**Kick-off: driverless pallet stacker forklift**

Our warehouse customers move pallets between floor positions and low racking all day. They want a driverless high-lift pallet stacker that does this alone, and that a person can take over on foot when it stops. We expect to build 60 a year and sell at a middle price.

**Load and lift**
- 1,400 kg, centred 600 mm ahead of the fork face, lifted through 2,800 mm.
- EUR pallets, 1,200 x 800 x 144 mm, entered from the short side. The opening is 100 mm high. The two ways between the bottom boards are each 227.5 mm wide and start 72.5 mm from the middle.
- Loaded pallets stand up to 1,600 mm high and must not blind its navigation in travel.

**Size**
- At most 1,000 mm wide, 2,400 mm high in travel and 1,100 mm long behind the fork face.
- Turning radius at most 1,850 mm.
- At most 1,500 kg with its battery.

**Performance, laden**
- At least 1 m/s in automatic travel and 80 mm/s in lifting.
- Braking distance at most 1 m.
- An eight-hour shift with ten full lifts an hour and travel half the time.

**Site**
- Dry, level concrete indoors, with people on foot around it.
- The customers' charging stations have a floor plate 70 mm wide and 12 mm high. The truck must charge from it unattended.
- A battery change must need no hoist.

**Safety**
- Designed to ISO 3691-4. It must detect people in both directions of travel, and a stop control must be in reach from either side.

**Our shop**
- We are a steel fabrication and machining shop. At this volume there is no money for press tools or injection moulds. Long pieces have to be deburred by hand at the bench, so keep that work down.

The designer's answer:

Positions are in millimetres: x runs toward the fork tips, z up from the floor.

**What the pallet and the aisle demand**

The load is 13.7 kN. The pallet stops on the heel radii 57 ahead of the fork face, so an evenly loaded one has its centre at 657, not at 600. That is 757 ahead of the mast's centre, and the mast sees 13.7 x 0.757 = 10.4 kN m instead of 9.6. Forks, carriage, mast and legs are sized for this. Inside the pallet everything, wheels included, must stay under 100.

**1. Legs under the load, not a counterweight**

A counterbalanced truck would have its front axle about 150 behind the fork face. In a body 1,100 long its own centre of mass lies about 400 behind that axle. Balance alone then needs 1,400 x 750 / 400 = 2,600 kg, against a limit of 1,500. Two legs run into the pallet beside the bottom boards instead. The wheelbase is 1,360, and the load's centre stays between the axles.

**2. Forks that straddle the legs**

The legs are 80 high. A solid fork some 40 thick on top of them would reach 120 and miss the opening. Each fork is therefore a folded channel of 6 mm S355 over its leg: 80 + 3 gap + 6 = 89. Two 25 mm spars inside each channel carry the bending. Blade and shank are one laser-cut plate, so no cross weld sits at the heel. The outer spars' shanks are 47 deep, and 64 at the heel. A spar there sees 3.43 kN x 672 mm / 17,000 mm³ = 136 MPa, where a shank of 45 would see 144. Its 40 mm radius raises this to an estimated 160; S355 of this thickness yields at 345.

**3. Tandem wheels and half-solid legs**

A rated pallet puts 13.7 x 1,307 / 1,360 = 13.2 kN on the legs, or 6.6 kN each. The truck adds about 2 kN a leg. One 85 mm wheel, rated at 650 kg (6.4 kN), would be overloaded, and a larger one does not fit. Each leg gets a rocking bogie with two, at about 4.3 kN each.

The leg is 120 x 60. It is solid to x = 1,100, and the pallet gives it about 83 MPa where it leaves the chassis. Beyond that it is tube with 8 mm walls, where the pallet gives 69 MPa. The truck's own weight adds about a third to both.

**4. A two-stage mast with doubled travel**

A single-stage mast would stand over 2,800 high, past the 2,400 limit. An inner mast rises 1,400, and two leaf chains over its sheaves give the forks 2,800. Both stages use rolled channel 100 x 55.

- The carriage rollers are 280 apart: 10.4 kN m / 0.28 m / 2 = 18.6 kN each, about 19.5 with the carriage. Their 35 mm studs see 19.5 kN x 17 mm / 4,200 mm³ = 79 MPa, and the two channels of a stage 10.4 kN m / 138,000 mm³ = 75.
- The mast's pull on the roof is about 10.4 / 0.83 = 12.5 kN. The left side wall and a bolted gate on the right take it down to the legs.

**5. Two plungers of 40**

Doubled travel doubles the force: 2 x (13.7 + 1.4) + 1.4 = 31.6 kN. On 2,513 mm² that is 126 bar, and the pack gives 150. Its 7.5 l/min moves the plungers at 50 mm/s and the forks at 100. As a pinned strut, the 1,624 long plunger buckles at 99 kN, against 19 kN at full pressure. The stroke ends inside the cylinders. A check valve holds the load, and each foot has a hose burst valve.

**6. One driven, steered wheel**

- *Traction.* Rolling at 2% of 2.7 t needs 540 N. The motor's 6 N m through 24:1 gives 130 N m after losses, or 1,130 N at the 230 wheel. At 2,400 rpm it runs 1.2 m/s.
- *Steering.* Turning at a standstill needs about 8 kN x 0.6 x 19 mm = 91 N m. A 0.4 kW motor through 278:1 gives 350 before losses, and is rated at 200. A slewing bearing carries the gearbox. The traction motor stands still above it, so its power cables never flex.
- *Braking.* 16 N m x 24 / 0.115 m = 3.3 kN. The tyre needs 5.6 kN on it to pass that on, so the castors must not take too much. Shims set each at 1.2 kN.

**7. Battery across the body**

A 24 V, 375 Ah battery slides out to the right on acetal rails once the rear cover, the side panel, the gate and a keeper are off. A lid on four pegs gives access to its connector. The charging brushes end 7 above the floor, so a 12 mm station plate presses them in by 5.

**8. Eyes above and below the load**

The navigation scanner's head starts at 2,023. The mast top is at 1,955 in travel, and a 1,600 pallet carried at 245 ends at 1,845. One safety scanner looks back between steel guards. Another looks along the forks, over the legs and under the raised pallet, which sets the travel height of 345. Neither sees the floor close beside the panels, where the swinging body could crush someone against racking. So a safety scanner on each side of the control box looks down and 5 degrees outward. At shin height its curtain stands 165 outside the rubber strips. Tight turns are held to 0.3 m/s; a rear corner then swings at 0.37 and stops in 0.37² / (2 x 1.22) + 0.37 x 0.2 = 0.13 m, with 0.2 s allowed for scanner, controller and brake. A tiller gives hand control, and the control box has a stop button on each side.

**Making 60 a year**

- *Chassis, mast, carriage:* laser- and flame-cut S355, sawn bar and section, welded. The holes for mast, gate and rear plate are drilled through jigs afterwards, so weld shrinkage does not move them.
- *Pins, axles, sheaves:* turned C45. The glands are cast iron, which serves as a plunger guide.
- *Side panels and control box:* laser-cut, bent sheet steel.
- *Rear cover, deck, lid:* thermoformed ABS, which needs only one cheap raised tool each.
- *Tiller head and small covers:* printed, without moulds.
- *Bought:* drive gearbox, motors, slewing bearing, hydraulic pack, castors, wheels, bearings, chains, battery, sensors and controllers.

**Cables and hoses**

- The battery's positive lead passes a 355 A fuse and two contactors in series. Traction and steering draw at most 320 A; the lift runs only at standstill.
- One harness climbs the left post to the control box. The fork lead runs over the sheave beside a chain.
- A hose crosses above the battery to a tee between the cylinders.

**Assembly and service**

1. Weld, drill and paint the chassis; fit bogies and castors.
2. Bolt on the complete drive unit, then the steering motor and encoder.
3. Plumb the outer mast on its feet, then shim its tie to the roof.
4. Fit cylinders and plungers; lower in the inner mast with the carriage; add the chains.
5. Fit pack, electrics, battery and gate, then rear scanner, deck and tiller.
6. Hang the wired control box; fit the covers.

Take one shim out at each castor for every 2 mm that the drive tyre wears in radius.

**Check against the brief**

- *1,400 kg at 600:* strength met by calculation; load and tilt tests to come, since the legs' centres are only 380 apart under a load at full lift. Its centre can be 3.6 m up, so sideways stability, with the give of mast and castors, must be worked out before release. *Evenly loaded EUR pallet:* strength met by calculation, with 1,400 kg at 657; the load and tilt tests must be made there too. Parts sized for 600 alone would allow it about 1,280 kg. The heavier moment is the price of the unwelded heel.
- *Lift 2,800:* met, from 89 to 2,889.
- *Pallet entry:* met, with 11 under the deck and 15 at the tighter side.
- *View over the load:* met. The aerial beside the scanner hides about 3 degrees (16 wide at a distance of 330).
- *Width:* met, 990 over the side scanners and 876 over the rubber strips. *Height:* met, 2,163 to the aerial. *Length behind the fork face:* met, 948.
- *Turning radius:* met, 1,660 about the middle of the bogies.
- *Mass:* budget 1,200 kg; the pieces add up to about 1,330. Inside 1,500, to be weighed.
- *Speeds:* 1.2 m/s and 100 mm/s by calculation; to be tested.
- *Braking:* 1.2² / (2 x 1.22) + 1.2 x 0.2 = 0.83 m; to be tested. Braking with the forks ahead, and the common centre of mass about 0.85 m up, takes 3.3 x 0.85 / 1.36 = 2 kN off the drive tyre's 7. The 5 left are short of 5.6, so it can slip, which stretches the stop to about 0.9 m.
- *Shift:* 80 lifts x 28 s x 3.1 kW = 1.9 kWh, 4 h x 0.9 kW = 3.6 for travel and about 1 for the electronics make 6.5, against 9 x 0.8 = 7.2 usable; to be tested. Steering and starts have to come out of the 0.7 left; if the test shows that they take more, the shift needs a planned top-up at a station.
- *Charging plate:* met in height. The brushes span 60 of its 70, so the truck must dock within 5 sideways, which docking tests must show; the buyer must also tell how the poles lie. *Battery change without a hoist:* open until the table at rail height that is to come with the truck is designed; it isn't in the model yet. Sliding it takes about 2.8 kN x 0.2 = 0.6 kN. That is too much to pull by hand, so the table is to have a chain that draws an upright, which is pinned to the hole in the tray's end and pulls the battery out or pushes it in. The hole is 0.6 m above the rails, so the upright is tilted with 0.6 x 0.6 = 0.36 kN m. It stands on a trolley, whose rollers, 300 apart, are held between guides in the table and take 0.36 / 0.3 = 1.2 kN. A 250 mm crank on a sprocket of 30.5 mm radius needs 0.6 kN x 30.5 / 250 = 73 N. Two ears on the table are screwed to the lower gate lugs with the gate's own screws, so that it cannot roll away from the truck.
- *ISO 3691-4:* to be assessed. *Detecting people in both directions:* one safety scanner each way; to be tested. *People beside the truck:* one safety scanner each side, which stops it in a tight turn; to be tested. Racking stops it as well, so routes must leave 185 free beside the strips in such turns.
- *Stop controls on both sides:* met, 1,463 above the floor. *Taking over on foot:* possible with the tiller, but its lowered head ends only about 170 behind the rear guard; check the room for feet, and lengthen the stem if it falls short.
- *No press tools or injection moulds:* met. Long plates still need hand brushing, whose hours have yet to be counted; sending the flat ones out for machine edge rounding would cut them.
- *Price:* not costed; quotes and shop hours are needed to judge it.

Other weak spots: the brushes' 7 mm floor clearance, which 9 mm of drive tyre wear uses up (9 x 1,070 / 1,360 = 7), so their mounting must become adjustable; and steering gears that run open in grease and need a cover.

design.py (build123d, millimetres) builds the pieces and their assembly, and ends with product, the parts list, where each made piece names the folder of its shop programs. Its other words: bodies: what moves as one, the first standing still; joins: how the copies of a body hold; joints: a tree, each at 0 in the pose drawn; stops: copies that meet at the end of a range; couples: gears, screws, belts and cables; rolls: how it runs on the floor; springs: their two ends; cables: drawn only; order: each copy with the way it comes from, and how far; show: about six seconds of the product at work; along: threaded on before the wire is fixed; carries: the load of its use; yearly: how many are made in a year; spec: the ratings, loads, sizes and flows of such a product; drives: what moves each axis; tools: tool points with their payload; unit: two parts of one bought reducer or screw. Part 1 of 5:

FILE: design.py
"""Driverless pallet stacker, 1400 kg at 600 mm, 2800 mm lift. x points to the fork tips; the right side is -y."""
import functools
import math

from build123d import *


# Side panels and covers
REAR, HALF_WIDTH = -20, 430
PANEL_T, PANEL_R = 4, 36
PANEL_LOW, PANEL_TOP, PANEL_TOE, PANEL_SHOULDER = 45, 920, 763, (678, 908)
CREASE_X, CREASE = 300, 6
BUMPER_TOP, BUMPER_Y = 268, 180
SEAM_X, SEAM_LEAN = 52, 4.3
VENT_X, VENT_Z, VENT_PITCH, VENT_SLANT, VENT_L, VENT_W = 196, (465, 735), 27, 55, 76, 9
BUTTON_HOLE = 22.5
BUTTONS = {"key": (141, 832), "reset": (272, 843), "start": (184, 870), "mode": (222, 832)}
SIDE_WINDOW = (450, 818)
PANEL_SCREWS, EDGE_SCREWS, EDGE_Z = [(374, 886), (626, 768)], (385, 680), 59
COVER_T, COVER_TOP, COVER_SCREW_Z, COVER_WASHER, RELIEF, TAB_T = 4, 914, (325, 677), (36, 6.4, 2), 8, 6
SERVICE_SOCKETS = [(46, -340), (76, -290)]
DECK_T, DECK_X, DECK_Y, CONSOLE_X, CONSOLE_Y, CONSOLE_H = 3.3, (104, 600), 403, (132, 590), 295, (73, 48)
DECK_SCREWS, LID_PEGS = ([(x, y) for x in rows for y in (-360, 360)] for rows in ((160, 320), (390, 560)))
LID_X, LID_GAP, PEG_D, PEG_L = 345, 2, 8, 24

# Chassis
INSIDE = HALF_WIDTH - PANEL_T
BULKHEAD_X, BULKHEAD_T, WALL_X, WALL_T = 345, 12, 642, 5
BAY_X = BULKHEAD_X + BULKHEAD_T
FLOOR_T, ROOF_Z, ROOF_T, CHEEK_T, CHEEK_Z = 10, 900, 12, 10, 745
SHELF_Z, SHELF_T, SHELF_Y = 200, 12, (150, 390)
REAR_PLATE_T, REAR_SCREW_Y = 8, (215, 320)
STRUT_Y, STRUT_T, STRUT_Z, STRUT_POST, STRUT_SCREW_Z = 165, 20, (40, 75), 45, (58, 160)
REAR_PLATE_X = REAR + PANEL_T
SCANNER_X, SCANNER_Z, FORK_SCANNER_X, SCANNER_SCREW = -26, 75, 783, 32  # one looks out past both rear corners, the other stays behind the fork face
SCANNER_WINDOW, SCANNER_GUARD = (112, 124), (-88, 100)  # width and height; the nose and half the width of shelf and brow
TONGUE_Y, FENDER_T, FENDER_X, FENDER_Z, FENDER_SLOT = 60, 10, (585, 728, 856), (38, 212), (765, 152, 198)  # beside the fork-side scanner
BATTERY = (281, 621, 627)  # 24 V 3 PzS 375 tray
BATTERY_X, KEEPER_Y, KEEPER_T, KEEPER_SCREW = 499.5, 326, 20, 80
HATCH_X, HATCH_Y = (365, 590), 285
RAIL, RAIL_X, RAIL_Y, RAIL_SCREW_Y, RAIL_SUNK = (30, 8), (377, 622), (-414, 310), (-380, -50, 280), 1
PLUG_AT, PACK_AT, PACK_SCREW = (-300, 800), (290, 595), 76
DUCT, DUCT_AT, DUCT_SCREW = (40, 240, 40), (-270, 385), 90
HOSE_WAY, HARNESS_WAY, POWER_WAY, POWER_SLOT = (185, 760), (185, 850), (-378, 800), (44, 110, 15)
GATE_Z, GATE_LUG, GAS_VENT_Z, GAS_VENT_Y = (140, 490), (40, 20, 70), 850, (-200, 0, 200)
GATE_TONGUE, GATE_GAP, GATE_SEAT, GATE_SUNK_D = 60, 3, 12, 27  # the gate's seat lies so far behind the right panel
GATE_Y, GATE_NOTCH = GATE_SEAT - CHEEK_T - INSIDE, (60, 2 * (GATE_SEAT + GATE_GAP), GATE_TONGUE + 2 * GATE_GAP)
GATE_X, GATE_TOP = (BULKHEAD_X - GATE_LUG[0] / 2, WALL_X + WALL_T + GATE_LUG[0] / 2), (545, CHEEK_Z + GATE_LUG[0] / 2)
GATE_SCREWS = [*((x, z) for x in GATE_X for z in GATE_Z), GATE_TOP]
CHARGER_AT, CHARGER_CASE, CHARGER_SCREW, CHARGE_WAY = (500, 84), (110, 80, 50), 65, (-100, 52)
BRUSH, BRUSH_PITCH, BRUSH_Z, CHARGE_RELIEF = (80, 20), 40, 7, (96, 40)  # a station's floor plate, 70 wide and 12 high, presses the brushes in by 5

# Legs and bogies
LEG_Y, LEG_W, LEG_H, LEG_WALL, LEG_LOW, LEG_END, LEG_LAP, LEG_TIP = 190, 120, 60, 8, 20, 1462, 120, 1715
# A rated pallet puts 6.6 kN on a bogie: 83 MPa in the solid root where it leaves the chassis, 69 MPa in the tube at their joint
LEG_R, LEG_JOINT, LEG_SPIGOT, ROOT_TAIL, OUTRIGGER_T = LEG_WALL + 2, 1100, (20, 98, 43), (600, 60), 30
LEG_TOP = LEG_LOW + LEG_H
FLOOR_TOP, ROOF_TOP = LEG_TOP + FLOOR_T, ROOF_Z + ROOF_T
BOGIE_X, TANDEM, LOAD_D, LOAD_W = 1570, 55, 85, 75
LEG_CHEEK_T, BOGIE_T, AXLE_D, SHIM_T, TOE_L, TOE_T, BOGIE_ROCK = 12, 8, 20, 2, 32, 25, 4
AXLE_END_D, AXLE_SHOULDER, PIN_GROOVE = 16, LOAD_W / 2 + SHIM_T + 0.2, (17, 6.4)

# Drive unit
STEER_X, WHEEL_D, WHEEL_W, WHEEL_PCD = 210, 230, 75, 80
GEARBOX_TOP, LAYSHAFT_Y, HELICAL, BEVEL = 285, 66, 3.75, 6.4
MODULE, RING_TEETH, PINION_TEETH, FACE_W, BACKLASH, PLANETARY = 2.5, 100, 18, 20, 0.15, 50
PINION_Y = MODULE * (RING_TEETH + PINION_TEETH) / 2
RING_BORE, RING_PCD, SLEW_PCD, MOTOR_PCD, BRAKE_PCD = 120, 144, 204, 200, 112
GEARBOX_SPIGOT_H, SLEW_DOWEL_D, SLEW_DOWEL_L = 30, 10, 40
PLATE_Z, PLATE_T, BRACKET_Y, BRACKET_T, BRACKET_H = 340, 25, 205, 15, 180
PLATE_TOP = PLATE_Z + PLATE_T
BRACKET_BOLTS = [(y, z) for y in (-150, 150) for z in (410, 490)]
MOTOR_SPIGOT, MOTOR_L, BRAKE_L, NOSE_D, NOSE_SCREW, PINION_BORE, KEYWAY = 100, 235, 55, 55, 33, 20, (6, 2.8)
PINION_HUB, PINION_KEY, PINION_SHOULDER, PINION_WASHER = (36, 25), (40, 2.5), 25, (28, 6.4, 6)  # on the key's flank: 42 MPa rated, 74 at the peak
INPUT_BORE = 19  # for the IEC 60072 shaft end 19, with a key DIN 6885 6 x 6
PINION_Z = GEARBOX_TOP + 2
PINION_END = PINION_Z - PINION_HUB[1]
CASTOR_AT, CASTOR_D, CASTOR_TRAIL, CASTOR_SCREWS = (200, 290), 125, 35, (80, 100)
# The shims set each castor 4 into its 10 of spring travel, at 1.2 kN. One comes out for each 2 that the drive tyre wears,
# so the tyre keeps more than the 5.6 kN that the brake needs
CASTOR_PLATE, CASTOR_SHIMS, CASTOR_SHIM_T = (106, 126, 12), 5, 2
CASTOR_Z = SHELF_Z - CASTOR_SHIMS * CASTOR_SHIM_T

# Mast, in the travel position
STROKE, RAISED = 1400, 128
MAST_X, MAST_TOP, CHANNEL, OUTER_Y, INNER_Y = 760, 1955, (100, 55, 15), 370, 310
MAST_BACK, MAST_FRONT = MAST_X - CHANNEL[0] / 2, MAST_X + CHANNEL[0] / 2
INNER_LOW = 35 + RAISED
INNER_EDGE = INNER_Y - CHANNEL[1]
# At rated load a carriage roller bears 19.5 kN and a mast roller 14 kN: 800 and 685 MPa on the track
FORK_ROLLER_Z, MAST_ROLLER_Z, ROLLER_D, ROLLER_W = (373, 653), (260, 653), 69.6, 34
STUD_D, STUD_SPIGOT, STUD_COLLAR, PAD_T = 35, 25, 5, 3.7
LIFTED, GREASE_Z = STROKE - RAISED, 1815
TIE_X, TIE_T, UPPER_TIE_Z, TIE_BOLTS = 610, 20, 1539, [(630, y) for y in (-280, -100, 100, 280)]
TIE_TOP = UPPER_TIE_Z + TIE_T
FOOT_SHIM_T, FOOT_DOWEL, TIE_SHIM, TIE_HOLE, TIE_WASHER = 3, (8, 24), (35, 6), 19, (35, 13, 5)
MAST_LOW, LOWER_TIE_Z = FLOOR_TOP + FOOT_SHIM_T, ROOF_TOP + TIE_SHIM[1]
BEAM_H, TIE_BEAM_X, BRIDGE_BEAM_T, BRIDGE_BEAM_Y, GUSSET_Y, GUSSET_T, GUSSET_H = 80, 622, 15, 300, 263, 12, 110
POST, POST_Y = (50, 25), 347.5
TIE_GUSSET_H, TIE_GUSSET_NOSE, TIE_GUSSET_R, BLEED_WAY = 150, 8, 35, 12
HARNESS_D, HARNESS_X, CLIP_Z, CLIP_REACH = 11, TIE_X + 14, (1110, 1290), 16
LUG_X, LUG_W, LUG_T, LUG_TOP, LUG_BOLT = 778, 64, 25, 250, 16
BRIDGE_X, BRIDGE_T, COUNTERBORE, CROSS_Z, CROSS_H, CROSS_T = 626, 25, (20, 12), FLOOR_TOP + 5 + RAISED, 80, 12
BRIDGE_Z = MAST_TOP - BRIDGE_T
CYLINDER_AT, BARREL_D, BARREL_WALL, PLUNGER_D, GLAND_D = (678, 295), 55, 5, 40, 58
FOOT_H, SPIGOT_H, PORT_H, NECK_Z, NECK_H, GLAND_H, GLAND_THREAD = 48, 10, 32, 1580, 65, 32, 52
BAND, BAND_Z = (0.8, 12), 1525
BLEED_D, BLEED_H, BLEED_SEAT, BLEED_SPOT, PLUNGER_LEAD = 5, 19, 28.5, 10, (0.5, 2)
NECK_BORE, THREAD_CREST, BARREL_MOUTH, WELD_BEVEL = 48, 50.4, (0.5, 15), 4
GUIDE_H, GUIDE_CUP, GUIDE_WEB, SEAL_D, SEAL_Z, WIPER_Z = 30, 5, 8, 50, (5, 15), 24
O_RING, O_RING_GROOVE, O_RING_Z = (45, 2), (44.9, 2.65), -36
GLAND_NOSE = NECK_Z + NECK_H - (FLOOR_TOP + FOOT_H + SPIGOT_H + GUIDE_H + GUIDE_CUP + STROKE)  # at full lift the plunger's guide meets it
SHEAVE_AT, SHEAVE_R, SHEAVE_W, SHEAVE_LUG_T, SHEAVE_PIN_D = (710, 185, 1868), 50, 40, 12, 25
SHEAVE_SPAN, END_PLAY = SHEAVE_W / 2 + SHIM_T + 0.3 + SHEAVE_LUG_T, 0.5  # to the outside of a lug; of a pin under its circlip
CHAIN_Y, FORK_LEAD_Y = SHEAVE_AT[1] + 5, SHEAVE_AT[1] - 13
GUARD_T, GUARD_Z, GUARD_SCREW_Z = 4, (915, 1497), (980, 1440)  # it shuts the mast off from roof to control box
HEIGHT_ENCODER_AT, LIMIT_AT, MAST_SPLITTER_AT, TEE_X = (674, 0), (690, -110), (675, 130), 678

# Carriage, in the travel position
FORK_FACE, FORK_TOP, FORK, FORK_T, FORK_R, FORK_TAPER = 860, 345, (1150, 190, 60), 6, 9, 200
SPAR_T, HEEL_W, CARRIAGE_TOP, BACK_T = 25, 47, 815, 20  # the heel passes the inner uprights by 3
HEEL_R, HEEL_H, HEEL_L, HAUNCH = 40, 60, 360, (20, 260)
LEAD_X = FORK_FACE - BACK_T - 18
ROLLER_PLATE_Y, ROLLER_PLATE_T, CHAIN_LUG_Z, CHAIN_LUG_T = 250, 20, 420, 20
SPAR_Y = FORK[1] / 2 - FORK_T - SPAR_T / 2
TIP_SENSOR_X, PALLET_SENSOR_AT, SPLITTER_Z, SENSOR_SCREW, SUNK_D, FORK_LEAD_WAY = 1095, (-185, 378), 490, 14, 9, 140
CONDUIT, CONDUIT_X, CONDUIT_RUN, CONDUIT_BEND, OVERRUN = (6, 1), 845, (335, 15, 615), (18, 30), 8

# Tiller
TILLER_X, PIVOT_Z, HUB_R, HUB_WALL, TILLER_SWING, TILLER_TURN = 195, 1070, 60, 3, 75, 90
STEM_D, STEM_WALL, STEM_LEAN, STEM_R, STEM_TAIL, STEM_RUN = 60, 3, 12, 300, 25, (90, 150)
LEAD_SLOT_W, LEAD_SLOT_TOP = 20, 20  # in the tail of the stem; its top counts from the pivot
HOUSING_Z, HOUSING_D, HOUSING_PCD, COLUMN_D, TURN_STOP_R = (890, 955), 72, 92, 25, 30
TURN_STOP_T, STRIKER_D, STRIKER_H = 20, 12, 13
BASE_Z, BASE_T, BASE_PCD, TILLER_CHEEK_Y, TILLER_CHEEK_T, PIVOT_D, SLEEVE_D = 1012, 8, 32, 34, 6, 16, 25
CROSS_PIN_R, CROSS_PIN_D, FIXED_PIN, BUSH_D, BUSH_L = 48, 8, -30, 18, 15
SLEEVE_END = TILLER_CHEEK_Y - TILLER_CHEEK_T / 2 - END_PLAY
COIL_R, WIRE_D, COILS, COIL_PITCH, SPRING_LEG, PRELOAD, ARBOR_D = 34, 4, 3, 4.2, 33, 35, 58
SPRING_Y = (-39.4, 52.8)
DRIVE_ZONE, CAM_R, CAM_T = (10, 65), 43, 8  # the brake is let off only within this part of the swing
ZONE_SWITCH, ZONE_ANGLE, ZONE_GAP, ZONE_SCREW = (10, 18, 37), 42, 1.5, 5
HEAD_Z, HEAD_WALL = 1270, 7
SOCKET_H = 100  # the stem reaches so far into the head
# Sections of the head: x, z, lean, half depth, half width
HEAD = [(0, 0, 0, 34, 34), (3, 35, 4, 41, 39), (4, 75, 20, 62, 48), (-22, 118, 38, 66, 58), (-52, 152, 45, 60, 62)]
CONTROL = [HEAD[-1], (-80, 180, 45, 56, 62), (-104, 204, 45, 40, 50)]
BELLY = [(-104, 204, 45, 37, 42), (-116, 216, 45, 31, 36), (-123, 223, 45, 16, 22)]
GRIP, GRIP_D = [(-34, 30, 108), (-64, 84, 122), (-112, 134, 141), (-92, 170, 124), (-30, 146, 90), (8, 84, 72), (16, 24, 70)], 28
HEAD_BOLTS, HEAD_BOLT_SEAT, HEAD_TUBE, BUTTERFLY_AT = [(0, 46), (-36, 136)], 37, (8, 0.8), (-80, 66, 182)

# Control box
BOX_X, BOX_Y, BOX_Z, BOX_T, BOX_FACET, BOX_REAR_Y = (245, TIE_X), 370, (1500, 1935), 3, 380, 310
LOBE_X, LOBE_Z, LAMP_X, LAMP_Z, STOP_Z, CURTAIN_AT = 499, 1422, 566, (1702, 1571), 1463, (550, 1845)
CURTAIN_LEAN, CURTAIN_FOOT, CURTAIN_PIN = 5, 5, 30  # degrees outward, the foot's mean thickness, and its pin's distance below the stud
DOOR, OPENING, BOX_BOLT_Z = (590, 426), (540, 380), (1580, 1880)
BOX_MID = sum(BOX_Z) / 2
DOOR_SCREWS = [(y, z) for y in (-283, 0, 283) for z in (-202, 202)]
SCREENS = {"screen": (96, 1750, 272, 260), "display": (-142, 1692, 165, 145)}  # y, z, width, height
NAVIGATOR_X, NAVIGATOR_PCD, LEVEL_T, AERIAL_AT, BUZZER_AT = 345, 80, 8, (427, -320), (420, 120)
STOP_WAY_Y = BOX_Y - 54  # for the lead of a stop button
BOX_WAYS = [(235, 1524), (285, 1660)]  # for the harness and the mast lead

# Electrical units: y, z, width, height, depth
DRIVE_UNITS = {"inverter": (-235, 805, 170, 120, 70), "steering": (-255, 630, 130, 110, 60), "fuse": (-63, 864, 130, 36, 40),
               "main": (-85, 765, 56, 90, 62), "second": (8, 765, 56, 90, 62), "pump": (101, 765, 56, 90, 62), "strip": (90, 855, 90, 40, 45),
               "steering fuse": (-250, 715, 70, 36, 40), "pump fuse": (85, 690, 70, 36, 40), "module": (-55, 685, 130, 50, 45), "lift": (55, 605, 130, 100, 35)}
BOX_UNITS = {"computer": (120, 1800, 200, 130, 60), "converter": (-130, 1820, 150, 90, 40), "safety": (150, 1620, 135, 100, 110),
             "terminals": (-20, 1575, 110, 44, 50), "radio": (-20, 1670, 100, 70, 35)}
MOUNT_T, EAR, EAR_T = 8, 9, 5
DRIVE_MOUNT, DRIVE_MOUNT_SCREWS = (-345, 155, 540, 890), [(-330, 560), (135, 560), (-330, 725), (135, 640)]
BOX_MOUNT, BOX_MOUNT_SCREWS = (-262, 262, 1545, 1890), [(y, z) for y in (-246, 246) for z in (1577, 1874)]
BOARD_AT, BOARD, BOARD_SCREWS, STANDOFF_H = (-175, 1670), (100, 80, 1.6), (90, 70), 10
BOARD_PLUGS = {"supply": (-28, -32), "inputs": (18, -32), "amber": (-25, 32), "red": (0, 32), "buzzer": (25, 32)}

# Load
PALLET_X, PALLET, CONTAINER_H = 920, (1200, 800, 144), 1262
PALLET_Z = FORK_TOP - 100

PITCH = {3: 0.5, 4: 0.7, 5: 0.8, 6: 1, 8: 1.25, 10: 1.5, 12: 1.75, 16: 2}
CLEAR = {3: 3.4, 4: 4.5, 5: 5.5, 6: 6.6, 8: 9, 10: 11, 12: 13.5, 16: 17.5}
KEY = {3: 2.5, 4: 3, 5: 4, 6: 5, 8: 6, 10: 8, 12: 10, 16: 14}
HEXAGON = {3: 5.5, 4: 7, 5: 8.5, 6: 10, 8: 13, 10: 16, 12: 18, 16: 24}
BEARING_FIT, PRESS_FIT = 0.012, 0.03  # interference on the diameter
SLIP_FIT, LEAD_IN = 0.04, 1  # play on the diameter of a keyed shaft that slides in by hand, and the chamfer that leads it
EDGE_BREAK, LEAST_WAY = 0.3, 15  # on cut edges that a hand meets, and on cable ways from this size up
WASHER_T, BOLT_WASHER_T, CLINCH_HOLE = 1.6, 2.5, {4: 5.4, 5: 6.4}  # washers M6 and M12; self-clinching nuts
SIDES = (-1, 1)
X, Y, Z = Vector(1, 0, 0), Vector(0, 1, 0), Vector(0, 0, 1)


def sin(angle):
    return math.sin(math.radians(angle))


def cos(angle):
    return math.cos(math.radians(angle))


def tan(angle):
    return math.tan(math.radians(angle))


def polar(radius, angle):
    return radius * cos(angle), radius * sin(angle)


def circle_of(diameter, count, start=0):
    return [polar(diameter / 2, start + 360 * k / count) for k in range(count)]


def corners_of(length, width):
    return [(i * length / 2, j * width / 2) for i in SIDES for j in SIDES]


def facing(at, way):
    """A place whose z points along way."""
    return Plane(origin=at, z_dir=way).location


def on_wall(x, y, z):
    """A place on a wall that looks to the rear, with its y upward."""
    return Plane((x, y, z), x_dir=-Y, z_dir=-X).location


def on_side(x, y, z):
    """A place on the right or left side, with its z outward and its y upward."""
    side = math.copysign(1, y)
    return Plane((x, y, z), x_dir=-side * X, z_dir=side * Y).location


def contour(corners, plane=Plane.XY):
    """A sketch through corners (u, v) or (u, v, radius)."""
    points = [c[:2] for c in corners]
    turn = sum(a[0] * b[1] - b[0] * a[1] for a, b in zip(points, points[1:] + points[:1]))
    with BuildSketch(plane) as outline:
        Polygon(*points[::1 if turn > 0 else -1], align=None)
        for u, v, radius in (c for c in corners if len(c) > 2):
            fillet(outline.vertices().sort_by_distance((u, v, 0))[0], radius)
    return outline.sketch


def both_sides(half):
    """The corners of an outline that is symmetric about its first axis."""
    return half + [(c[0], -c[1], *c[2:]) for c in reversed(half)]


def left_and_right(half):
    """The corners of an outline that is symmetric about its second axis."""
    return half + [(-c[0], *c[1:]) for c in reversed(half)]


def folded(path, thickness, radius, plane=Plane.XY):
    """The section of a bent sheet: path is its outer face, and turns to the left at every bend."""
    ways = [(Vector(b) - Vector(a)).normalized() for a, b in zip(path, path[1:])]
    inward = [Vector(-w.Y, w.X) for w in ways]
    mitres = [inward[0], *((a + b) / (1 + a.dot(b)) for a, b in zip(inward, inward[1:])), inward[-1]]
    inner = [tuple(Vector(p) + m * thickness)[:2] for p, m in zip(path, mitres)]
    rounded = lambda points, r: [points[0], *((*p, r) for p in points[1:-1]), points[-1]]
    return contour(rounded(path, radius + thickness) + rounded(inner, radius)[::-1], plane)


class Block(BasePartObject):
    """A box between limits, with its upright edges rounded."""

    def __init__(self, x, y, z, radius=0, mode=Mode.ADD):
        x, y, z = (sorted(v) if isinstance(v, tuple) else (-v / 2, v / 2) for v in (x, y, z))
        box = Solid.make_box(x[1] - x[0], y[1] - y[0], z[1] - z[0], Plane((x[0], y[0], z[0])))
        super().__init__(box.fillet(radius, box.edges().filter_by(Axis.Z)) if radius else box, mode=mode)


class Boss(BasePartObject):
    """A cylinder from start to end along an axis through a point."""

    def __init__(self, diameter, start, end, way=Z, at=(0, 0, 0), mode=Mode.ADD):
        base = Plane(Vector(at) + way * min(start, end), z_dir=way)
        super().__init__(Solid.make_cylinder(diameter / 2, abs(end - start), base), mode=mode)


class Bore(Boss):
    """A round hole from start to end along an axis through a point."""

    def __init__(self, diameter, start, end, way=Z, at=(0, 0, 0)):
        super().__init__(diameter, start, end, way, at, Mode.SUBTRACT)


class Turned(BasePartObject):
    """A profile of (radius, height) revolved about an axis through a point."""

    def __init__(self, profile, way=Z, at=(0, 0, 0), mode=Mode.ADD):
        section = Face(Wire.make_polygon([(r, 0, h) for r, h in profile]))
        super().__init__(Solid.revolve(section, 360, Axis.Z).transform_shape(Plane(at, z_dir=way).reverse_transform), mode=mode)


class BlindHole(Turned):
    """A drilled hole with its point; a tapped one is drilled three pitches deeper than its thread."""

    def __init__(self, diameter, depth, way, at, pitch=0):
        core, deep = round(diameter - pitch + 0.001, 1) / 2, depth + 3 * pitch
        wall = [(diameter / 2, depth), (core, depth)] if pitch else []
        super().__init__([(0, 0), (diameter / 2, 0), *wall, (core, deep), (0, deep + core / tan(59))], way, at, Mode.SUBTRACT)


def holes(diameter, places, way=Z, reach=60):
    """Through holes at places, which lie in the plane square to way."""
    spot = lambda u, v: (0, u, v) if way == X else (u, 0, v) if way == Y else (u, v, 0)
    with Locations(*(spot(*place) for place in places)):
        Bore(diameter, -reach, reach, way)


def break_edges(sheet, thickness, size):
    """Chamfers outline and openings on both faces of a plate or a folded sheet; with size 0 it stays as the laser leaves it."""
    normals = {}
    for face in sheet.faces():
        for edge in face.edges():
            normals.setdefault(edge, []).append(face.normal_at(edge @ 0.5))
    screw_hole = lambda edge: edge.is_closed and edge.length / math.pi < max(thickness, LEAST_WAY)
    rims = [edge for edge, n in normals.items() if n[0].dot(n[-1]) < 0.5 and not screw_hole(edge) and abs(edge.length - thickness) > 0.01]
    if size:
        chamfer(rims, size)


def ring(outside, bore, width, start=0):
    with BuildPart() as part:
        Boss(outside, start, start + width)
        Bore(bore, start, start + width)
    return part.part


def gear_outline(teeth):
    """Involute teeth of 20 degrees, one of them on the x axis."""
    pitch = MODULE * teeth / 2
    base, root, tip = pitch * cos(20), pitch - 1.25 * MODULE, pitch + MODULE
    involute = lambda r: math.degrees(math.sqrt(r * r - base * base) / base - math.acos(base / r))
    half = lambda r: math.degrees((math.pi * MODULE / 2 - BACKLASH) / 2 / pitch) + involute(pitch) - involute(max(r, base))
    start, step = max(base, root), 360 / teeth
    on = lambda r, side: Vector(polar(r, side * half(r)))
    tooth = [Edge.make_three_point_arc(on(start, side), on((start + tip) / 2, side), on(tip, side)) for side in SIDES]
    tooth += [Edge.make_line(on(root, side), on(start, side)) for side in SIDES if start > root]
    tooth += [Edge.make_three_point_arc(on(tip, -1), on(tip, 0), on(tip, 1)),
              Edge.make_three_point_arc(on(root, 1), polar(root, step / 2), polar(root, step - half(root)))]
    return Face(Wire([edge.rotate(Axis.Z, k * step) for k in range(teeth) for edge in tooth]))


# ---------------------------------------------------------------- standard parts

@functools.cache
def cap_screw(d, length):
    r, head, tip = d / 2, HEXAGON[d] / 2, min(0.12 * d, 0.6)
    with BuildPart() as screw:
        Turned([(0, -length), (r - tip, -length), (r, tip - length), (r, 0), (head, 0), (head, 0.9 * d), (head - 0.09 * d, d), (0, d)])
        with BuildSketch(Plane.XY.offset(d)):
            RegularPolygon(KEY[d] / 2, 6, major_radius=False)
        extrude(amount=-0.55 * d, mode=Mode.SUBTRACT)
    return screw.part


@functools.cache
def button_screw(d, length):
    r, head, high, tip = d / 2, {4: 3.8, 5: 4.75, 6: 5.25, 8: 7, 10: 8.75}[d], 0.55 * d, min(0.12 * d, 0.6)
    with BuildPart() as screw:
        Turned([(0, -length), (r - tip, -length), (r, tip - length), (r, 0), (head, 0), (head, 0.15 * high),
                (0.9 * head, 0.4 * high), (0.42 * head, high), (0, high)])
        with BuildSketch(Plane.XY.offset(high)):
            RegularPolygon(0.31 * d, 6, major_radius=False)
        extrude(amount=-0.6 * high, mode=Mode.SUBTRACT)
    return screw.part


@functools.cache
def sunk_screw(d, length):
    r = d / 2
    with BuildPart() as screw:
        Turned([(0, -length), (r - 0.4, -length), (r, 0.4 - length), (r, -0.62 * d), (1.12 * d, 0), (0, 0)])
        with BuildSketch():
            RegularPolygon(0.31 * d, 6, major_radius=False)
        extrude(amount=-0.44 * d, mode=Mode.SUBTRACT)
    return screw.part


@functools.cache
def set_screw(d, length):
    r = d / 2
    with BuildPart() as screw:
        Turned([(0, -length), (r - 0.6, -length), (r, 0.6 - length), (r, 0), (0, 0)])
        with BuildSketch():
            RegularPolygon(d / 4, 6, major_radius=False)
        extrude(amount=-0.6 * d, mode=Mode.SUBTRACT)
    return screw.part


@functools.cache
def o_ring(bore, cord):
    with BuildPart() as seal:
        Torus((bore + cord) / 2, cord / 2)
    return seal.part


@functools.cache
def nut(d, height, across=None):
    with BuildPart() as part:
        with BuildSketch():
            RegularPolygon((across or HEXAGON[d]) / 2, 6, major_radius=False)
            Circle(d / 2, mode=Mode.SUBTRACT)
        extrude(amount=height)
    return part.part


@functools.cache
def lock_nut(d, height, overall):
    with BuildPart() as part:
        add(nut(d, height))
        Turned([(d / 2, height), (0.47 * HEXAGON[d], height), (0.4 * HEXAGON[d], overall), (d / 2, overall)])
    return part.part


@functools.cache
def clinch_nut(d, outside):
    shank = CLINCH_HOLE[d] / 2
    with BuildPart() as part:
        Turned([(d / 2, -0.9), (shank, -0.9), (shank, 0), (outside / 2, 0), (outside / 2, 2), (d / 2, 2)])
    return part.part


@functools.cache
def dowel(d, length):
    r, end = d / 2, d / 10
    with BuildPart() as pin:
        Turned([(0, 0), (r - end, 0), (r, end), (r, length - end), (r - end, length), (0, length)])
    return pin.part


@functools.cache
def inner_ring(bore, outside, width):
    return ring(bore + 0.32 * (outside - bore), bore, width)


@functools.cache
def outer_ring(bore, outside, width):
    return ring(outside, bore + 0.32 * (outside - bore) + 0.06, width)


def circlip(groove, outside, thickness):
    with BuildPart() as clip:
        add(ring(outside, groove, thickness))
        Block((0, outside), 3, (0, thickness), mode=Mode.SUBTRACT)
    return clip.part


# ---------------------------------------------------------------- chassis

def ear_holes(units):
    return [(y + side * (w / 2 + EAR), z) for y, z, w, _, _ in units.values() for side in SIDES]


def gate_notches(foot):
    """Where the tongues of the battery gate pass the right edge of a wall that starts at the height foot."""
    return [(0, -INSIDE, z - foot) for z in GATE_Z]


def make_bulkhead(edge_break=EDGE_BREAK):
    with BuildPart() as plate:
        edge = LEG_Y + LEG_W / 2 + 12
        extrude(contour(left_and_right([(edge, LEG_LOW), (edge + 25, PANEL_LOW), (INSIDE, PANEL_LOW), (INSIDE, ROOF_Z)]), Plane.YZ), BULKHEAD_T)
        with BuildSketch(Plane.YZ):
            with Locations(POWER_WAY):
                RectangleRounded(*POWER_SLOT)
        extrude(amount=BULKHEAD_T, mode=Mode.SUBTRACT)
        holes(36, [HOSE_WAY, HARNESS_WAY, CHARGE_WAY], X)
        with BuildSketch(Plane.YZ):  # clears the floor plate of a charging station
            with Locations((CHARGER_AT[1], 0)):
                RectangleRounded(CHARGE_RELIEF[0], 2 * CHARGE_RELIEF[1], 10)
        extrude(amount=BULKHEAD_T, mode=Mode.SUBTRACT)
        with Locations(*gate_notches(0)):
            Block(*GATE_NOTCH, mode=Mode.SUBTRACT)
        holes(12, BRACKET_BOLTS, X)
        holes(10, [(PACK_AT[0] + side * PACK_SCREW, PACK_AT[1]) for side in SIDES], X)
        holes(8, DRIVE_MOUNT_SCREWS, X)
        holes(5, [(y, z + side * half) for (y, z), half in ((PLUG_AT, 36), (DUCT_AT, DUCT_SCREW)) for side in SIDES], X)
        break_edges(plate, BULKHEAD_T, edge_break)
    return plate.part


def foot_holes(*offsets):
    """Places under both mast feet."""
    return [(LUG_X + x, side * (OUTER_Y + LUG_T / 2)) for side in SIDES for x in offsets]


def make_floor_plate(edge_break=EDGE_BREAK):
    """Carries battery and cylinders; its ears take the mast, and its tongue the fork-side scanner."""
    ear, rim, end = OUTER_Y - CHANNEL[1] - 1, OUTER_Y + LUG_T + 13, MAST_BACK - 4
    with BuildPart() as plate:
        extrude(contour(both_sides([(BAY_X, INSIDE), (end, INSIDE), (end, rim, 10), (MAST_FRONT + 8, rim, 10), (MAST_FRONT + 8, ear),
                                    (end, ear), (end, TONGUE_Y, 10), (FENDER_X[2], TONGUE_Y)])), FLOOR_T)
        holes(CLEAR[12], foot_holes(-LUG_BOLT, LUG_BOLT))
        holes(FOOT_DOWEL[0] - PRESS_FIT, foot_holes(0))
        holes(CLEAR[10], [(CYLINDER_AT[0], side * CYLINDER_AT[1]) for side in SIDES])
        holes(10, [(BATTERY_X + i * KEEPER_SCREW, j * KEEPER_Y) for i in SIDES for j in SIDES])
        holes(5, [(x, y) for x in RAIL_X for y in RAIL_SCREW_Y])
        holes(CLEAR[5], [(FORK_SCANNER_X, side * SCANNER_SCREW) for side in SIDES])
        holes(6, [(TEE_X + side * 12, 22 * side) for side in SIDES] + [(CHARGER_AT[0] + side * CHARGER_SCREW, CHARGER_AT[1]) for side in SIDES])
        holes(16, [(FORK_SCANNER_X - 30, 0)])
        break_edges(plate, FLOOR_T, edge_break)
    return plate.part


def make_scanner_fender():
    """A pallet meets it 20 ahead of the fork-side scanner, which looks through its slot; its tail is a rib under the floor plate."""
    (tail, back, nose), (low, top), (throat, sill, brow) = FENDER_X, FENDER_Z, FENDER_SLOT
    with BuildPart() as plate:
        extrude(contour([(tail, LEG_TOP), (tail, LEG_TOP - 15), (WALL_X, low), (nose, low, 10), (nose, sill, 5), (throat, sill, 10), (throat, brow, 10), (nose, brow, 5),
                         (nose, top, 5), (back, top, 20), (back, LEG_TOP, 10)], Plane.XZ), FENDER_T / 2, both=True)
    return plate.part


def make_front_wall():
    with BuildPart() as plate:
        Block((0, WALL_T), 2 * INSIDE, (0, ROOF_Z - FLOOR_TOP))
        with BuildSketch(Plane.YZ):
            with Locations((0, 330)):
                RectangleRounded(440, 440, 60)
            with Locations(*((y, GAS_VENT_Z - FLOOR_TOP) for y in GAS_VENT_Y)):  # lets the charging gas out under the roof
                RectangleRounded(150, 60, 20)
        extrude(amount=WALL_T, mode=Mode.SUBTRACT)
        holes(36, [(0, HOSE_WAY[1] - FLOOR_TOP)], X)
        with Locations(*gate_notches(FLOOR_TOP)):
            Block(*GATE_NOTCH, mode=Mode.SUBTRACT)
    return plate.part


def make_roof_plate(edge_break=EDGE_BREAK):
    """Through its hatch the battery is unplugged and topped up."""
    edge = INSIDE - 1
    with BuildPart() as plate:
        extrude(contour(both_sides([(DECK_X[0], edge - (CREASE_X - DECK_X[0]) * tan(CREASE)), (CREASE_X, edge), (WALL_X + WALL_T, edge)])), ROOF_T)
        Block(HATCH_X, 2 * HATCH_Y, (0, ROOF_T), 30, mode=Mode.SUBTRACT)
        holes(HOUSING_D + 0.4, [(TILLER_X, 0)])
        holes(6, [(TILLER_X + x, y) for x, y in circle_of(HOUSING_PCD, 4, 45)] + DECK_SCREWS)
        holes(PEG_D - PRESS_FIT, LID_PEGS)
        holes(12, TIE_BOLTS)
        holes(24, [(HARNESS_X, BOX_WAYS[0][0])])
        break_edges(plate, ROOF_T, edge_break)
    return plate.part


def cheek(foot, thickness):
    """Joins bulkhead, roof and front wall, from the height foot up."""
    with BuildPart() as plate:
        Block((BAY_X, WALL_X), thickness, (foot, ROOF_Z))
        with BuildSketch(Plane.XZ):
            with Locations(SIDE_WINDOW):
                RectangleRounded(86, 50, 5)
        extrude(amount=CHEEK_T, both=True, mode=Mode.SUBTRACT)
        holes(6, PANEL_SCREWS, Y)
        holes(5, [(SIDE_WINDOW[0] + side * 54, SIDE_WINDOW[1]) for side in SIDES], Y)
    return plate.part


def make_cheek():
    """The battery slides out under it."""
    with BuildPart() as plate:
        add(cheek(CHEEK_Z, GATE_SEAT))
        with Locations((GATE_TOP[0], 0, GATE_TOP[1])):
            Block(GATE_LUG[0] + 2 * GATE_GAP, GATE_SEAT, GATE_LUG[0] + 2 * GATE_GAP, mode=Mode.SUBTRACT)
    return plate.part


def make_side_wall():
    """Shuts the battery bay on the left, and takes the pull of the mast down to the legs."""
    return cheek(FLOOR_TOP, CHEEK_T)


def make_battery_gate():
    """Braces the open side of the battery bay against the pull of the mast; it comes off for a battery change."""
    low, top, tongue = GATE_Z[0] - GATE_TONGUE / 2, CHEEK_Z - GATE_GAP, GATE_LUG[0] / 2
    with BuildPart() as plate:
        Block((BAY_X + GATE_GAP, WALL_X - GATE_GAP), (0, CHEEK_T), (low, top))
        with Locations(*((0, 0, z) for z in GATE_Z)):
            Block((GATE_X[0] - tongue, GATE_X[1] + tongue), (0, CHEEK_T), GATE_TONGUE)
        Block((GATE_TOP[0] - tongue, GATE_TOP[0] + tongue), (0, CHEEK_T), (top, GATE_TOP[1] + tongue))
        with BuildSketch(Plane.XZ):
            with Locations((BATTERY_X, top - 110)):
                SlotOverall(120, 36)
        extrude(amount=CHEEK_T, both=True, mode=Mode.SUBTRACT)
        with Locations(*(facing((x, 0, z), -Y) for x, z in GATE_SCREWS)):
            CounterSinkHole(CLEAR[12] / 2, GATE_SUNK_D / 2, CHEEK_T, 90)
    return plate.part


def make_gate_lug():
    """The five are welded while clamped to one flat jig plate, and then drilled and tapped through its bushes; the same plate drills the gate."""
    with BuildPart() as lug:
        Block(*GATE_LUG)
        holes(12, [(0, 0)], Y)
    return lug.part


def make_edge_trim():
    """Lines the slot for the battery cables."""
    with BuildPart() as trim:
        for grow, start, end, mode in ((0, 0, BULKHEAD_T, Mode.ADD), (3, -2, 0, Mode.ADD), (3, BULKHEAD_T, BULKHEAD_T + 2, Mode.ADD), (-2, -2, BULKHEAD_T + 2, Mode.SUBTRACT)):
            Block(POWER_SLOT[0] + 2 * grow, POWER_SLOT[1] + 2 * grow, (start, end), POWER_SLOT[2] + grow, mode=mode)
    return trim.part


def make_sill(edge_break=EDGE_BREAK):
    with BuildPart() as plate:
        Block((0, MAST_BACK - 4 - BAY_X), CHEEK_T, (0, LEG_TOP - PANEL_LOW))
        holes(6, [(x - BAY_X, EDGE_Z - PANEL_LOW) for x in EDGE_SCREWS], Y)
        break_edges(plate, CHEEK_T, edge_break)
    return plate.part


def make_outrigger():
    """Under a cylinder and a mast foot; the origin is the cylinder's axis, and it serves either way up. Its lower seam lies on the leg's neutral axis."""
    x, y = CYLINDER_AT
    ear, rim = INNER_Y + 8, OUTER_Y + LUG_T + 13
    with BuildPart() as block:
        extrude(contour([(u - x, v - y, *r) for u, v, *r in [
            (WALL_X, LEG_Y + LEG_W / 2), (MAST_BACK - 4, LEG_Y + LEG_W / 2), (MAST_BACK - 4, ear, 6), (MAST_FRONT + 8, ear, 6), (MAST_FRONT + 8, rim, 10),
            (MAST_BACK - 4, rim, 6), (MAST_BACK - 4, INSIDE - CHEEK_T), (WALL_X, INSIDE - CHEEK_T)]]), OUTRIGGER_T / 2, both=True)
        holes(23, [(0, 0)] + [(LUG_X - x + side * LUG_BOLT, OUTER_Y + LUG_T / 2 - y) for side in SIDES])
    return block.part


def make_castor_shelf():
    """The origin is on the castor's swivel axis; it serves either way up."""
    x, y = CASTOR_AT
    rear = REAR_PLATE_X + REAR_PLATE_T - x
    with BuildPart() as plate:
        extrude(contour([(rear, SHELF_Y[0] - y), (BULKHEAD_X - x, SHELF_Y[0] - y), (BULKHEAD_X - x, SHELF_Y[1] - y),
                         (rear + 50, SHELF_Y[1] - y), (rear, SHELF_Y[1] - y - 45)]), SHELF_T / 2, both=True)
        holes(10, corners_of(*CASTOR_SCREWS))
        for place in REAR_SCREW_Y:
            BlindHole(6, 16, X, (rear, place - y, 0), PITCH[6])
    return plate.part


def make_shelf_gusset():
    with BuildPart() as plate:
        extrude(contour([(0, 0), (0, 200), (-25, 200), (-250, 20), (-250, 0)], Plane.XZ), CHEEK_T / 2, both=True)
    return plate.part


def make_castor_shim():
    """It pulls out sideways when the castor's bolts are slack."""
    (length, width, _), (pitch, span) = CASTOR_PLATE, CASTOR_SCREWS
    with BuildPart() as shim:
        Block(length, width, (0, CASTOR_SHIM_T), 4)
        with BuildSketch():
            with Locations(*((side * pitch / 2, span / 2) for side in SIDES)):
                SlotCenterToCenter(2 * span, CLEAR[10], rotation=90)
        extrude(amount=CASTOR_SHIM_T, mode=Mode.SUBTRACT)
    return shim.part


def make_bumper_strut(edge_break=EDGE_BREAK):
    """Its post backs the rear plate from the castor shelf down; its chord leads a knock between castor and drive wheel to the root of a leg."""
    rear, (low, top) = REAR_PLATE_X + REAR_PLATE_T, STRUT_Z
    with BuildPart() as strut:
        extrude(contour([(rear, low), (BULKHEAD_X, low), (BULKHEAD_X, top), (rear + STRUT_POST, top, 40), (rear + STRUT_POST, SHELF_Z), (rear, SHELF_Z)], Plane.XZ),
                STRUT_T / 2, both=True)
        for z in STRUT_SCREW_Z:
            BlindHole(10, 20, X, (rear, 0, z), PITCH[10])
        break_edges(strut, STRUT_T, edge_break)
    return strut.part


def make_rear_plate(edge_break=EDGE_BREAK):
    with BuildPart() as plate:
        extrude(contour(left_and_right([(352, 30, 8), (352, BUMPER_TOP - 2, 8)]), Plane.YZ), REAR_PLATE_T)
        Block((0, REAR_PLATE_T), SCANNER_WINDOW[0], (SCANNER_Z - REAR_PLATE_T, SCANNER_Z + SCANNER_WINDOW[1]), mode=Mode.SUBTRACT)
        holes(CLEAR[6], [(side * y, SHELF_Z + SHELF_T / 2) for y in REAR_SCREW_Y for side in SIDES], X)
        holes(CLEAR[10], [(side * STRUT_Y, z) for z in STRUT_SCREW_Z for side in SIDES], X)
        break_edges(plate, REAR_PLATE_T, edge_break)
    return plate.part


def make_scanner_brow():
    """It stands out over the rear scanner, as the shelf does under it, and takes a knock first."""
    (nose, half), root = SCANNER_GUARD, REAR_PLATE_X - SCANNER_X
    with BuildPart() as plate:
        extrude(contour(both_sides([(nose - SCANNER_X, 60, 20), (root - 15, half, 10), (root, half)])), -REAR_PLATE_T)
    return plate.part


def make_scanner_shelf():
    """Its tongue reaches through the rear plate."""
    with BuildPart() as plate:
        add(make_scanner_brow())
        Block((0, 52), SCANNER_WINDOW[0] - 1, (-REAR_PLATE_T, 0), 8)
        holes(CLEAR[5], [(0, side * SCANNER_SCREW) for side in SIDES])
        holes(16, [(30, 0)])
    return plate.part


RAIL_SUNK_D = 2.24 * 5 + 2 * RAIL_SUNK


def make_slide_rail():
    """The battery slides in and out on two of them."""
    with BuildPart() as rail:
        Block(RAIL[0], RAIL_Y, (0, RAIL[1]))
        with Locations(*((0, y, RAIL[1]) for y in RAIL_SCREW_Y)):
            CounterSinkHole(CLEAR[5] / 2, RAIL_SUNK_D / 2, RAIL[1], 90)
    return rail.part


def make_cable_duct():
    """It is open along its front."""
    width, length, depth = DUCT
    with BuildPart() as duct:
        Block(width, length, (0, depth))
        Block(width - 4, length, (2, depth - 2), mode=Mode.SUBTRACT)
        Block(12, length, (2, depth), mode=Mode.SUBTRACT)
        holes(CLEAR[5], [(0, side * DUCT_SCREW) for side in SIDES])
    return duct.part


def make_battery_keeper():
    with BuildPart() as bar:
        Block(2 * KEEPER_SCREW + 40, 30, (0, KEEPER_T), 4)
        holes(CLEAR[10], [(side * KEEPER_SCREW, 0) for side in SIDES])
    return bar.part


# ---------------------------------------------------------------- legs

def make_leg_root():
    """Solid, and tapered under the battery. The origin is at its joint with the tube, where its spigot backs a butt weld that is dressed flush."""
    (full, tail), (length, width, high) = ROOT_TAIL, LEG_SPIGOT
    with BuildPart() as bar:
        with BuildSketch(Plane.YZ):
            RectangleRounded(LEG_W, LEG_H, LEG_R)
        extrude(amount=BAY_X - LEG_JOINT)
        for side in SIDES:
            extrude(contour([(full - LEG_JOINT, side * LEG_W / 2), (BAY_X - LEG_JOINT, side * LEG_W / 2), (BAY_X - LEG_JOINT, side * tail / 2)]), LEG_H, both=True, mode=Mode.SUBTRACT)
        Block((0, length), width, high)
    return bar.part


def make_leg():
    """Its end is notched at both sides, where the cheeks lap it."""
    length = LEG_END - LEG_JOINT
    with BuildPart() as tube:
        with BuildSketch(Plane.YZ):
            RectangleRounded(LEG_W, LEG_H, LEG_R)
            RectangleRounded(LEG_W - 2 * LEG_WALL, LEG_H - 2 * LEG_WALL, LEG_R - LEG_WALL, mode=Mode.SUBTRACT)
        extrude(amount=length)
        for side in SIDES:
            Block((length - LEG_LAP, length), (side * (LEG_W / 2 - LEG_CHEEK_T), side * LEG_W / 2), LEG_H, mode=Mode.SUBTRACT)
    return tube.part


def make_leg_cheek(edge_break=EDGE_BREAK):
    """The origin is the bogie's pivot. It is welded to the side wall of the leg, and all along the lap to its top and bottom."""
    low, top, root, tip = LEG_LOW - LOAD_D / 2, LEG_TOP - LOAD_D / 2, LEG_END - LEG_LAP - BOGIE_X, LEG_TIP - BOGIE_X
    with BuildPart() as plate:
        extrude(contour([(root, low), (-170, low, 80), (-110, low - 8, 80), (85, low - 8, 80), (tip, low + 10, 12), (tip, top, 12), (root, top)], Plane.XZ),
                LEG_CHEEK_T / 2, both=True)
        break_edges(plate, LEG_CHEEK_T, edge_break)
        holes(AXLE_D, [(0, 0)], Y)
        Bore(6, 0, top)
    return plate.part


def make_toe():
    with BuildPart() as plate:
        Block((-TOE_L, 0), LEG_W - 2 * LEG_CHEEK_T, (-TOE_T, 0))
    return plate.part


def make_bogie_plate():
    """Its tail reaches into the leg, which limits how far the bogie rocks."""
    reach = BOGIE_X - LEG_END + 6
    top, low = ((z - LOAD_D / 2 - way * reach * sin(BOGIE_ROCK)) / cos(BOGIE_ROCK) for z, way in ((LEG_TOP - LEG_WALL, 1), (LEG_LOW + LEG_WALL, -1)))
    with BuildPart() as plate:
        with BuildSketch(Plane.XZ):
            SlotCenterToCenter(2 * TANDEM, 48)
        extrude(amount=BOGIE_T / 2, both=True)
        extrude(contour([(-TANDEM, -16), (-TANDEM, 22), (-reach + 12, top), (-reach, top), (-reach, low), (-reach + 12, low)], Plane.XZ), BOGIE_T / 2, both=True)
        holes(AXLE_D, [(0, 0)], Y)
        holes(AXLE_END_D, [(-TANDEM, 0), (TANDEM, 0)], Y)
    return plate.part


def make_load_axle():
    """Pressed into one bogie plate up to its shoulder; bearings and the other plate slide on, so a wheel is changed by hand."""
    r, tight, free, end = AXLE_D / 2 - 0.01, (AXLE_END_D + PRESS_FIT) / 2, (AXLE_END_D - PRESS_FIT) / 2, AXLE_SHOULDER + BOGIE_T - 0.5
    with BuildPart() as axle:
        Turned([(0, -end), (tight - 0.5, -end), (tight, 0.5 - end), (tight, -AXLE_SHOULDER), (r, -AXLE_SHOULDER), (r, AXLE_SHOULDER - 0.5), (r - 0.5, AXLE_SHOULDER),
                (free, AXLE_SHOULDER), (free, end - 0.5), (free - 0.5, end), (0, end)])
    return axle.part


def make_bogie_pin():
    """It ends flush with the leg; a set screw in each cheek holds it by a groove."""
    r, end, seat, (root, width) = AXLE_D / 2 - 0.04, LEG_W / 2 - END_PLAY, (LEG_W - LEG_CHEEK_T) / 2, PIN_GROOVE
    half = [(0, end), (r - 0.5, end), (r, end - 0.5), (r, seat + width / 2), (root / 2, seat + width / 2), (root / 2, seat - width / 2), (r, seat - width / 2)]
    with BuildPart() as pin:
        Turned(both_sides(half))
    return pin.part


def make_load_wheel():
    r, side, seat = LOAD_D / 2, LOAD_W / 2, (47 - BEARING_FIT) / 2
    with BuildPart() as wheel:
        Turned(both_sides([(20.5, side - 14), (seat, side - 14), (seat, side), (r - 3, side), (r, side - 3)]))
    return wheel.part

# ---------------------------------------------------------------- panels and covers

def rear_flank(side=-1):
    """The outer face of a side panel behind its crease; the origin is the crease at the floor, and z points outward on the right side."""
    return Plane((0, 0, 0), x_dir=(cos(CREASE), side * sin(CREASE), 0), z_dir=(side * sin(CREASE), -cos(CREASE), 0))


def on_flank(x, z, side, depth=0):
    """A place on the rear flank of a side panel, with its z outward."""
    out = Vector(-sin(CREASE), side * cos(CREASE), 0)
    at = Vector(x, side * (HALF_WIDTH - (CREASE_X - x) * tan(CREASE)), z) - out * depth
    return Plane(at, x_dir=Z.cross(out), z_dir=out).location


def seam(z):
    return SEAM_X + (z - BUMPER_TOP) * tan(SEAM_LEAN)


def side_panel(buttons, edge_break):
    """The right panel; the origin is under its crease, on the outer face."""
    back = REAR - CREASE_X
    along = lambda x: (x - CREASE_X) / cos(CREASE)
    with BuildPart() as panel:
        extrude(folded([(back, HALF_WIDTH - BUMPER_Y), (back, -back * tan(CREASE)), (0, 0), (PANEL_TOE - CREASE_X, 0)], PANEL_T, PANEL_R), PANEL_TOP)
        extrude(contour([(back - 10, PANEL_LOW), (PANEL_TOE - CREASE_X, PANEL_LOW, 60), (PANEL_SHOULDER[0] - CREASE_X, PANEL_SHOULDER[1], 65),
                         (190, PANEL_TOP), (back - 10, PANEL_TOP)], Plane.XZ), HALF_WIDTH, both=True, mode=Mode.INTERSECT)
        extrude(contour([(along(SEAM_X), BUMPER_TOP, 8), (along(seam(PANEL_TOP + 5)), PANEL_TOP + 5), (back - 100, PANEL_TOP + 5), (back - 100, BUMPER_TOP)],
                        rear_flank()), HALF_WIDTH, both=True, mode=Mode.SUBTRACT)
        with BuildSketch(rear_flank()):
            for z in VENT_Z:
                with Locations(*((along(VENT_X) + k * VENT_PITCH, z) for k in (-1.5, -0.5, 0.5, 1.5))):
                    SlotOverall(VENT_L, VENT_W, rotation=VENT_SLANT)
                with Locations(*(Vector(along(VENT_X) + end * 2.5 * VENT_PITCH, z) - Vector(polar(end * VENT_L / 4, VENT_SLANT)) for end in SIDES)):
                    SlotOverall(VENT_L / 2, VENT_W, rotation=VENT_SLANT)
            for x, z in buttons:
                with Locations((along(x), z)):
                    Circle(BUTTON_HOLE / 2)
        extrude(amount=2 * PANEL_T, both=True, mode=Mode.SUBTRACT)
        x, z = SIDE_WINDOW[0] - CREASE_X, SIDE_WINDOW[1]
        extrude(contour([(x - 37, z - 22, 5), (x + 37, z - 6, 8), (x + 37, z + 19, 8), (x - 37, z + 19, 5)], Plane.XZ), 2 * PANEL_T, both=True, mode=Mode.SUBTRACT)
        holes(CLEAR[6], [(u - CREASE_X, v) for u, v in PANEL_SCREWS] + [(u - CREASE_X, EDGE_Z) for u in EDGE_SCREWS], Y, 2 * PANEL_T)
        for y in REAR_SCREW_Y:
            Bore(CLEAR[6], back - 1, back + 2 * PANEL_T, X, (0, HALF_WIDTH - y, SHELF_Z + SHELF_T / 2))
        break_edges(panel, PANEL_T, edge_break)
    return panel.part


def make_right_panel(edge_break=EDGE_BREAK):
    return side_panel(BUTTONS.values(), edge_break)


def make_left_panel(edge_break=EDGE_BREAK):
    with BuildPart() as panel:
        add(mirror(side_panel([], edge_break), Plane.XZ, mode=Mode.PRIVATE))
    return panel.part


def make_cover_tab():
    with BuildPart() as tab:
        Block((-14, 40), 36, (-TAB_T, 0), 4)
        holes(6, [(0, 0)])
    return tab.part


def make_bumper_strip():
    """A rubber strip along the foot of a panel; the origin is at the crease."""
    with BuildPart() as strip:
        extrude(folded([(-285, 285 * tan(CREASE) - 8), (0, -8), (420, -8)], 8, PANEL_R + PANEL_T), 13, both=True)
        for x in EDGE_SCREWS:
            Bore(CLEAR[6], -8, 0, Y, (x - CREASE_X, 0, 0))
            Bore(13, -8, -3, Y, (x - CREASE_X, 0, 0))
    return strip.part


def relief(corners, face, inward, depth, grow, slope=25):
    """A drafted recess that starts on a plane and goes inward."""
    mouth = offset(contour(corners, face), grow / cos(slope), mode=Mode.PRIVATE) if grow else contour(corners, face)
    return extrude(mouth, depth + grow, dir=inward, taper=slope, mode=Mode.PRIVATE)


def recess_rims(form, plane):
    return [edge for face in form.faces().filter_by(plane) for wire in face.inner_wires() for edge in wire.edges()]


@functools.cache
def cover_form(inset):
    """The rear cover's outside, or with inset its inside; the origin is the foot of the seam."""
    back, high = REAR - SEAM_X + inset, COVER_TOP - BUMPER_TOP - inset
    flank = lambda x: HALF_WIDTH - (CREASE_X - SEAM_X - x) * tan(CREASE) - inset / cos(CREASE)
    low = lambda x: 2 + inset - x * tan(SEAM_LEAN + 3)
    with BuildPart() as form:
        extrude(contour(both_sides([(back, flank(back), PANEL_R + PANEL_T - inset), (100, flank(100))])), 700, both=True)
        extrude(contour([(back - 5, low(back - 5)), (100, low(100)), (100, high), (back - 5, high)], Plane.XZ), HALF_WIDTH, both=True, mode=Mode.INTERSECT)
        rims = form.faces().sort_by(Axis.Z)
        fillet([e for f in (rims[0], rims[-1]) for e in f.edges() if e.center().X < 99], 14 - inset)
        face = Plane.YZ.offset(REAR - SEAM_X)
        for corners in (left_and_right([(195, 170, 20), (135, 345, 130)]), left_and_right([(120, 430, 20), (75, 590, 50)])):
            add(relief(corners, face, X, RELIEF, inset), mode=Mode.SUBTRACT)
        fillet(recess_rims(form, Plane.YZ), 8 - inset)
        split(bisect_by=Plane((-1, 0, 0), z_dir=(-cos(SEAM_LEAN), 0, sin(SEAM_LEAN))).offset(-2 * inset))
    return form.part


def cover_screws():
    return [(seam(z) - 10, z, side) for z in COVER_SCREW_Z for side in SIDES]


def make_rear_cover():
    with BuildPart() as cover:
        add(cover_form(0))
        add(cover_form(COVER_T), mode=Mode.SUBTRACT)
        for x, y in SERVICE_SOCKETS:
            Bore(12.5, COVER_TOP - BUMPER_TOP - COVER_T, COVER_TOP, at=(x - SEAM_X, y, 0))
        with Locations(*(Pos(-SEAM_X, 0, -BUMPER_TOP) * on_flank(*screw) for screw in cover_screws())):
            Bore(CLEAR[6], -2 * COVER_T, 1)
    return cover.part


@functools.cache
def deck_form(inset):
    """The console on the deck, or with inset the room under it; the origin is under the tiller."""
    (rear, front), (high, low) = (x - TILLER_X for x in CONSOLE_X), (h - inset for h in CONSOLE_H)
    lean = lambda z: z * tan(6) + inset
    with BuildPart() as form:
        extrude(contour([(rear + lean(-1), -1), (rear + lean(high), high, 16 - inset), (95 - inset / 2, high, 30 - inset), (130 - inset / 2, low, 20 + inset),
                         (front - lean(low), low, 16 - inset), (front - lean(-1), -1)], Plane.XZ), CONSOLE_Y, both=True)
        extrude(contour(left_and_right([(CONSOLE_Y - lean(-5), -5), (CONSOLE_Y - lean(100), 100)]), Plane.YZ), 500, both=True, mode=Mode.INTERSECT)
        fillet([e for e in form.edges() if e.center().Z > 0 and abs(e.center().Y) > CONSOLE_Y / 2], 12 - inset)
        for side in SIDES:
            tray = [(165, side * 35, 30), (345, side * 35, 30), (345, side * 245, 30), (165, side * 245, 30)]
            add(relief(tray, Plane.XY.offset(CONSOLE_H[1]), -Z, 22, inset, 15), mode=Mode.SUBTRACT)
        fillet(recess_rims(form, Plane.XY), 9 - inset)
    return form.part


def deck_piece(start, end):
    """The length of deck and console between two places along the vehicle."""
    span = (start - TILLER_X, end - TILLER_X)
    with BuildPart() as deck:
        Block(span, 2 * DECK_Y, (0, DECK_T))
        add(deck_form(0))
        add(deck_form(DECK_T), mode=Mode.SUBTRACT)
        Block(span, 2 * DECK_Y, (0, 2 * CONSOLE_H[0]), mode=Mode.INTERSECT)
    return deck.part


def make_deck():
    with BuildPart() as deck:
        add(deck_piece(DECK_X[0], LID_X - LID_GAP))
        holes(CLEAR[6], [(x - TILLER_X, y) for x, y in DECK_SCREWS])
        Bore(50, 0, CONSOLE_H[0])
    return deck.part


def make_battery_lid():
    """It lifts off its four pegs without a tool."""
    with BuildPart() as lid:
        add(deck_piece(LID_X, DECK_X[1]))
        holes(PEG_D + 2, [(x - TILLER_X, y) for x, y in LID_PEGS])
    return lid.part


# ---------------------------------------------------------------- drive unit

def nose_screws():
    return [(x, y + side * PINION_Y) for side in SIDES for x, y in corners_of(2 * NOSE_SCREW, 2 * NOSE_SCREW)]


def slew_dowels():
    """They centre the slewing bearing under the seats of motor and gearheads."""
    return circle_of(SLEW_PCD, 2, 30)
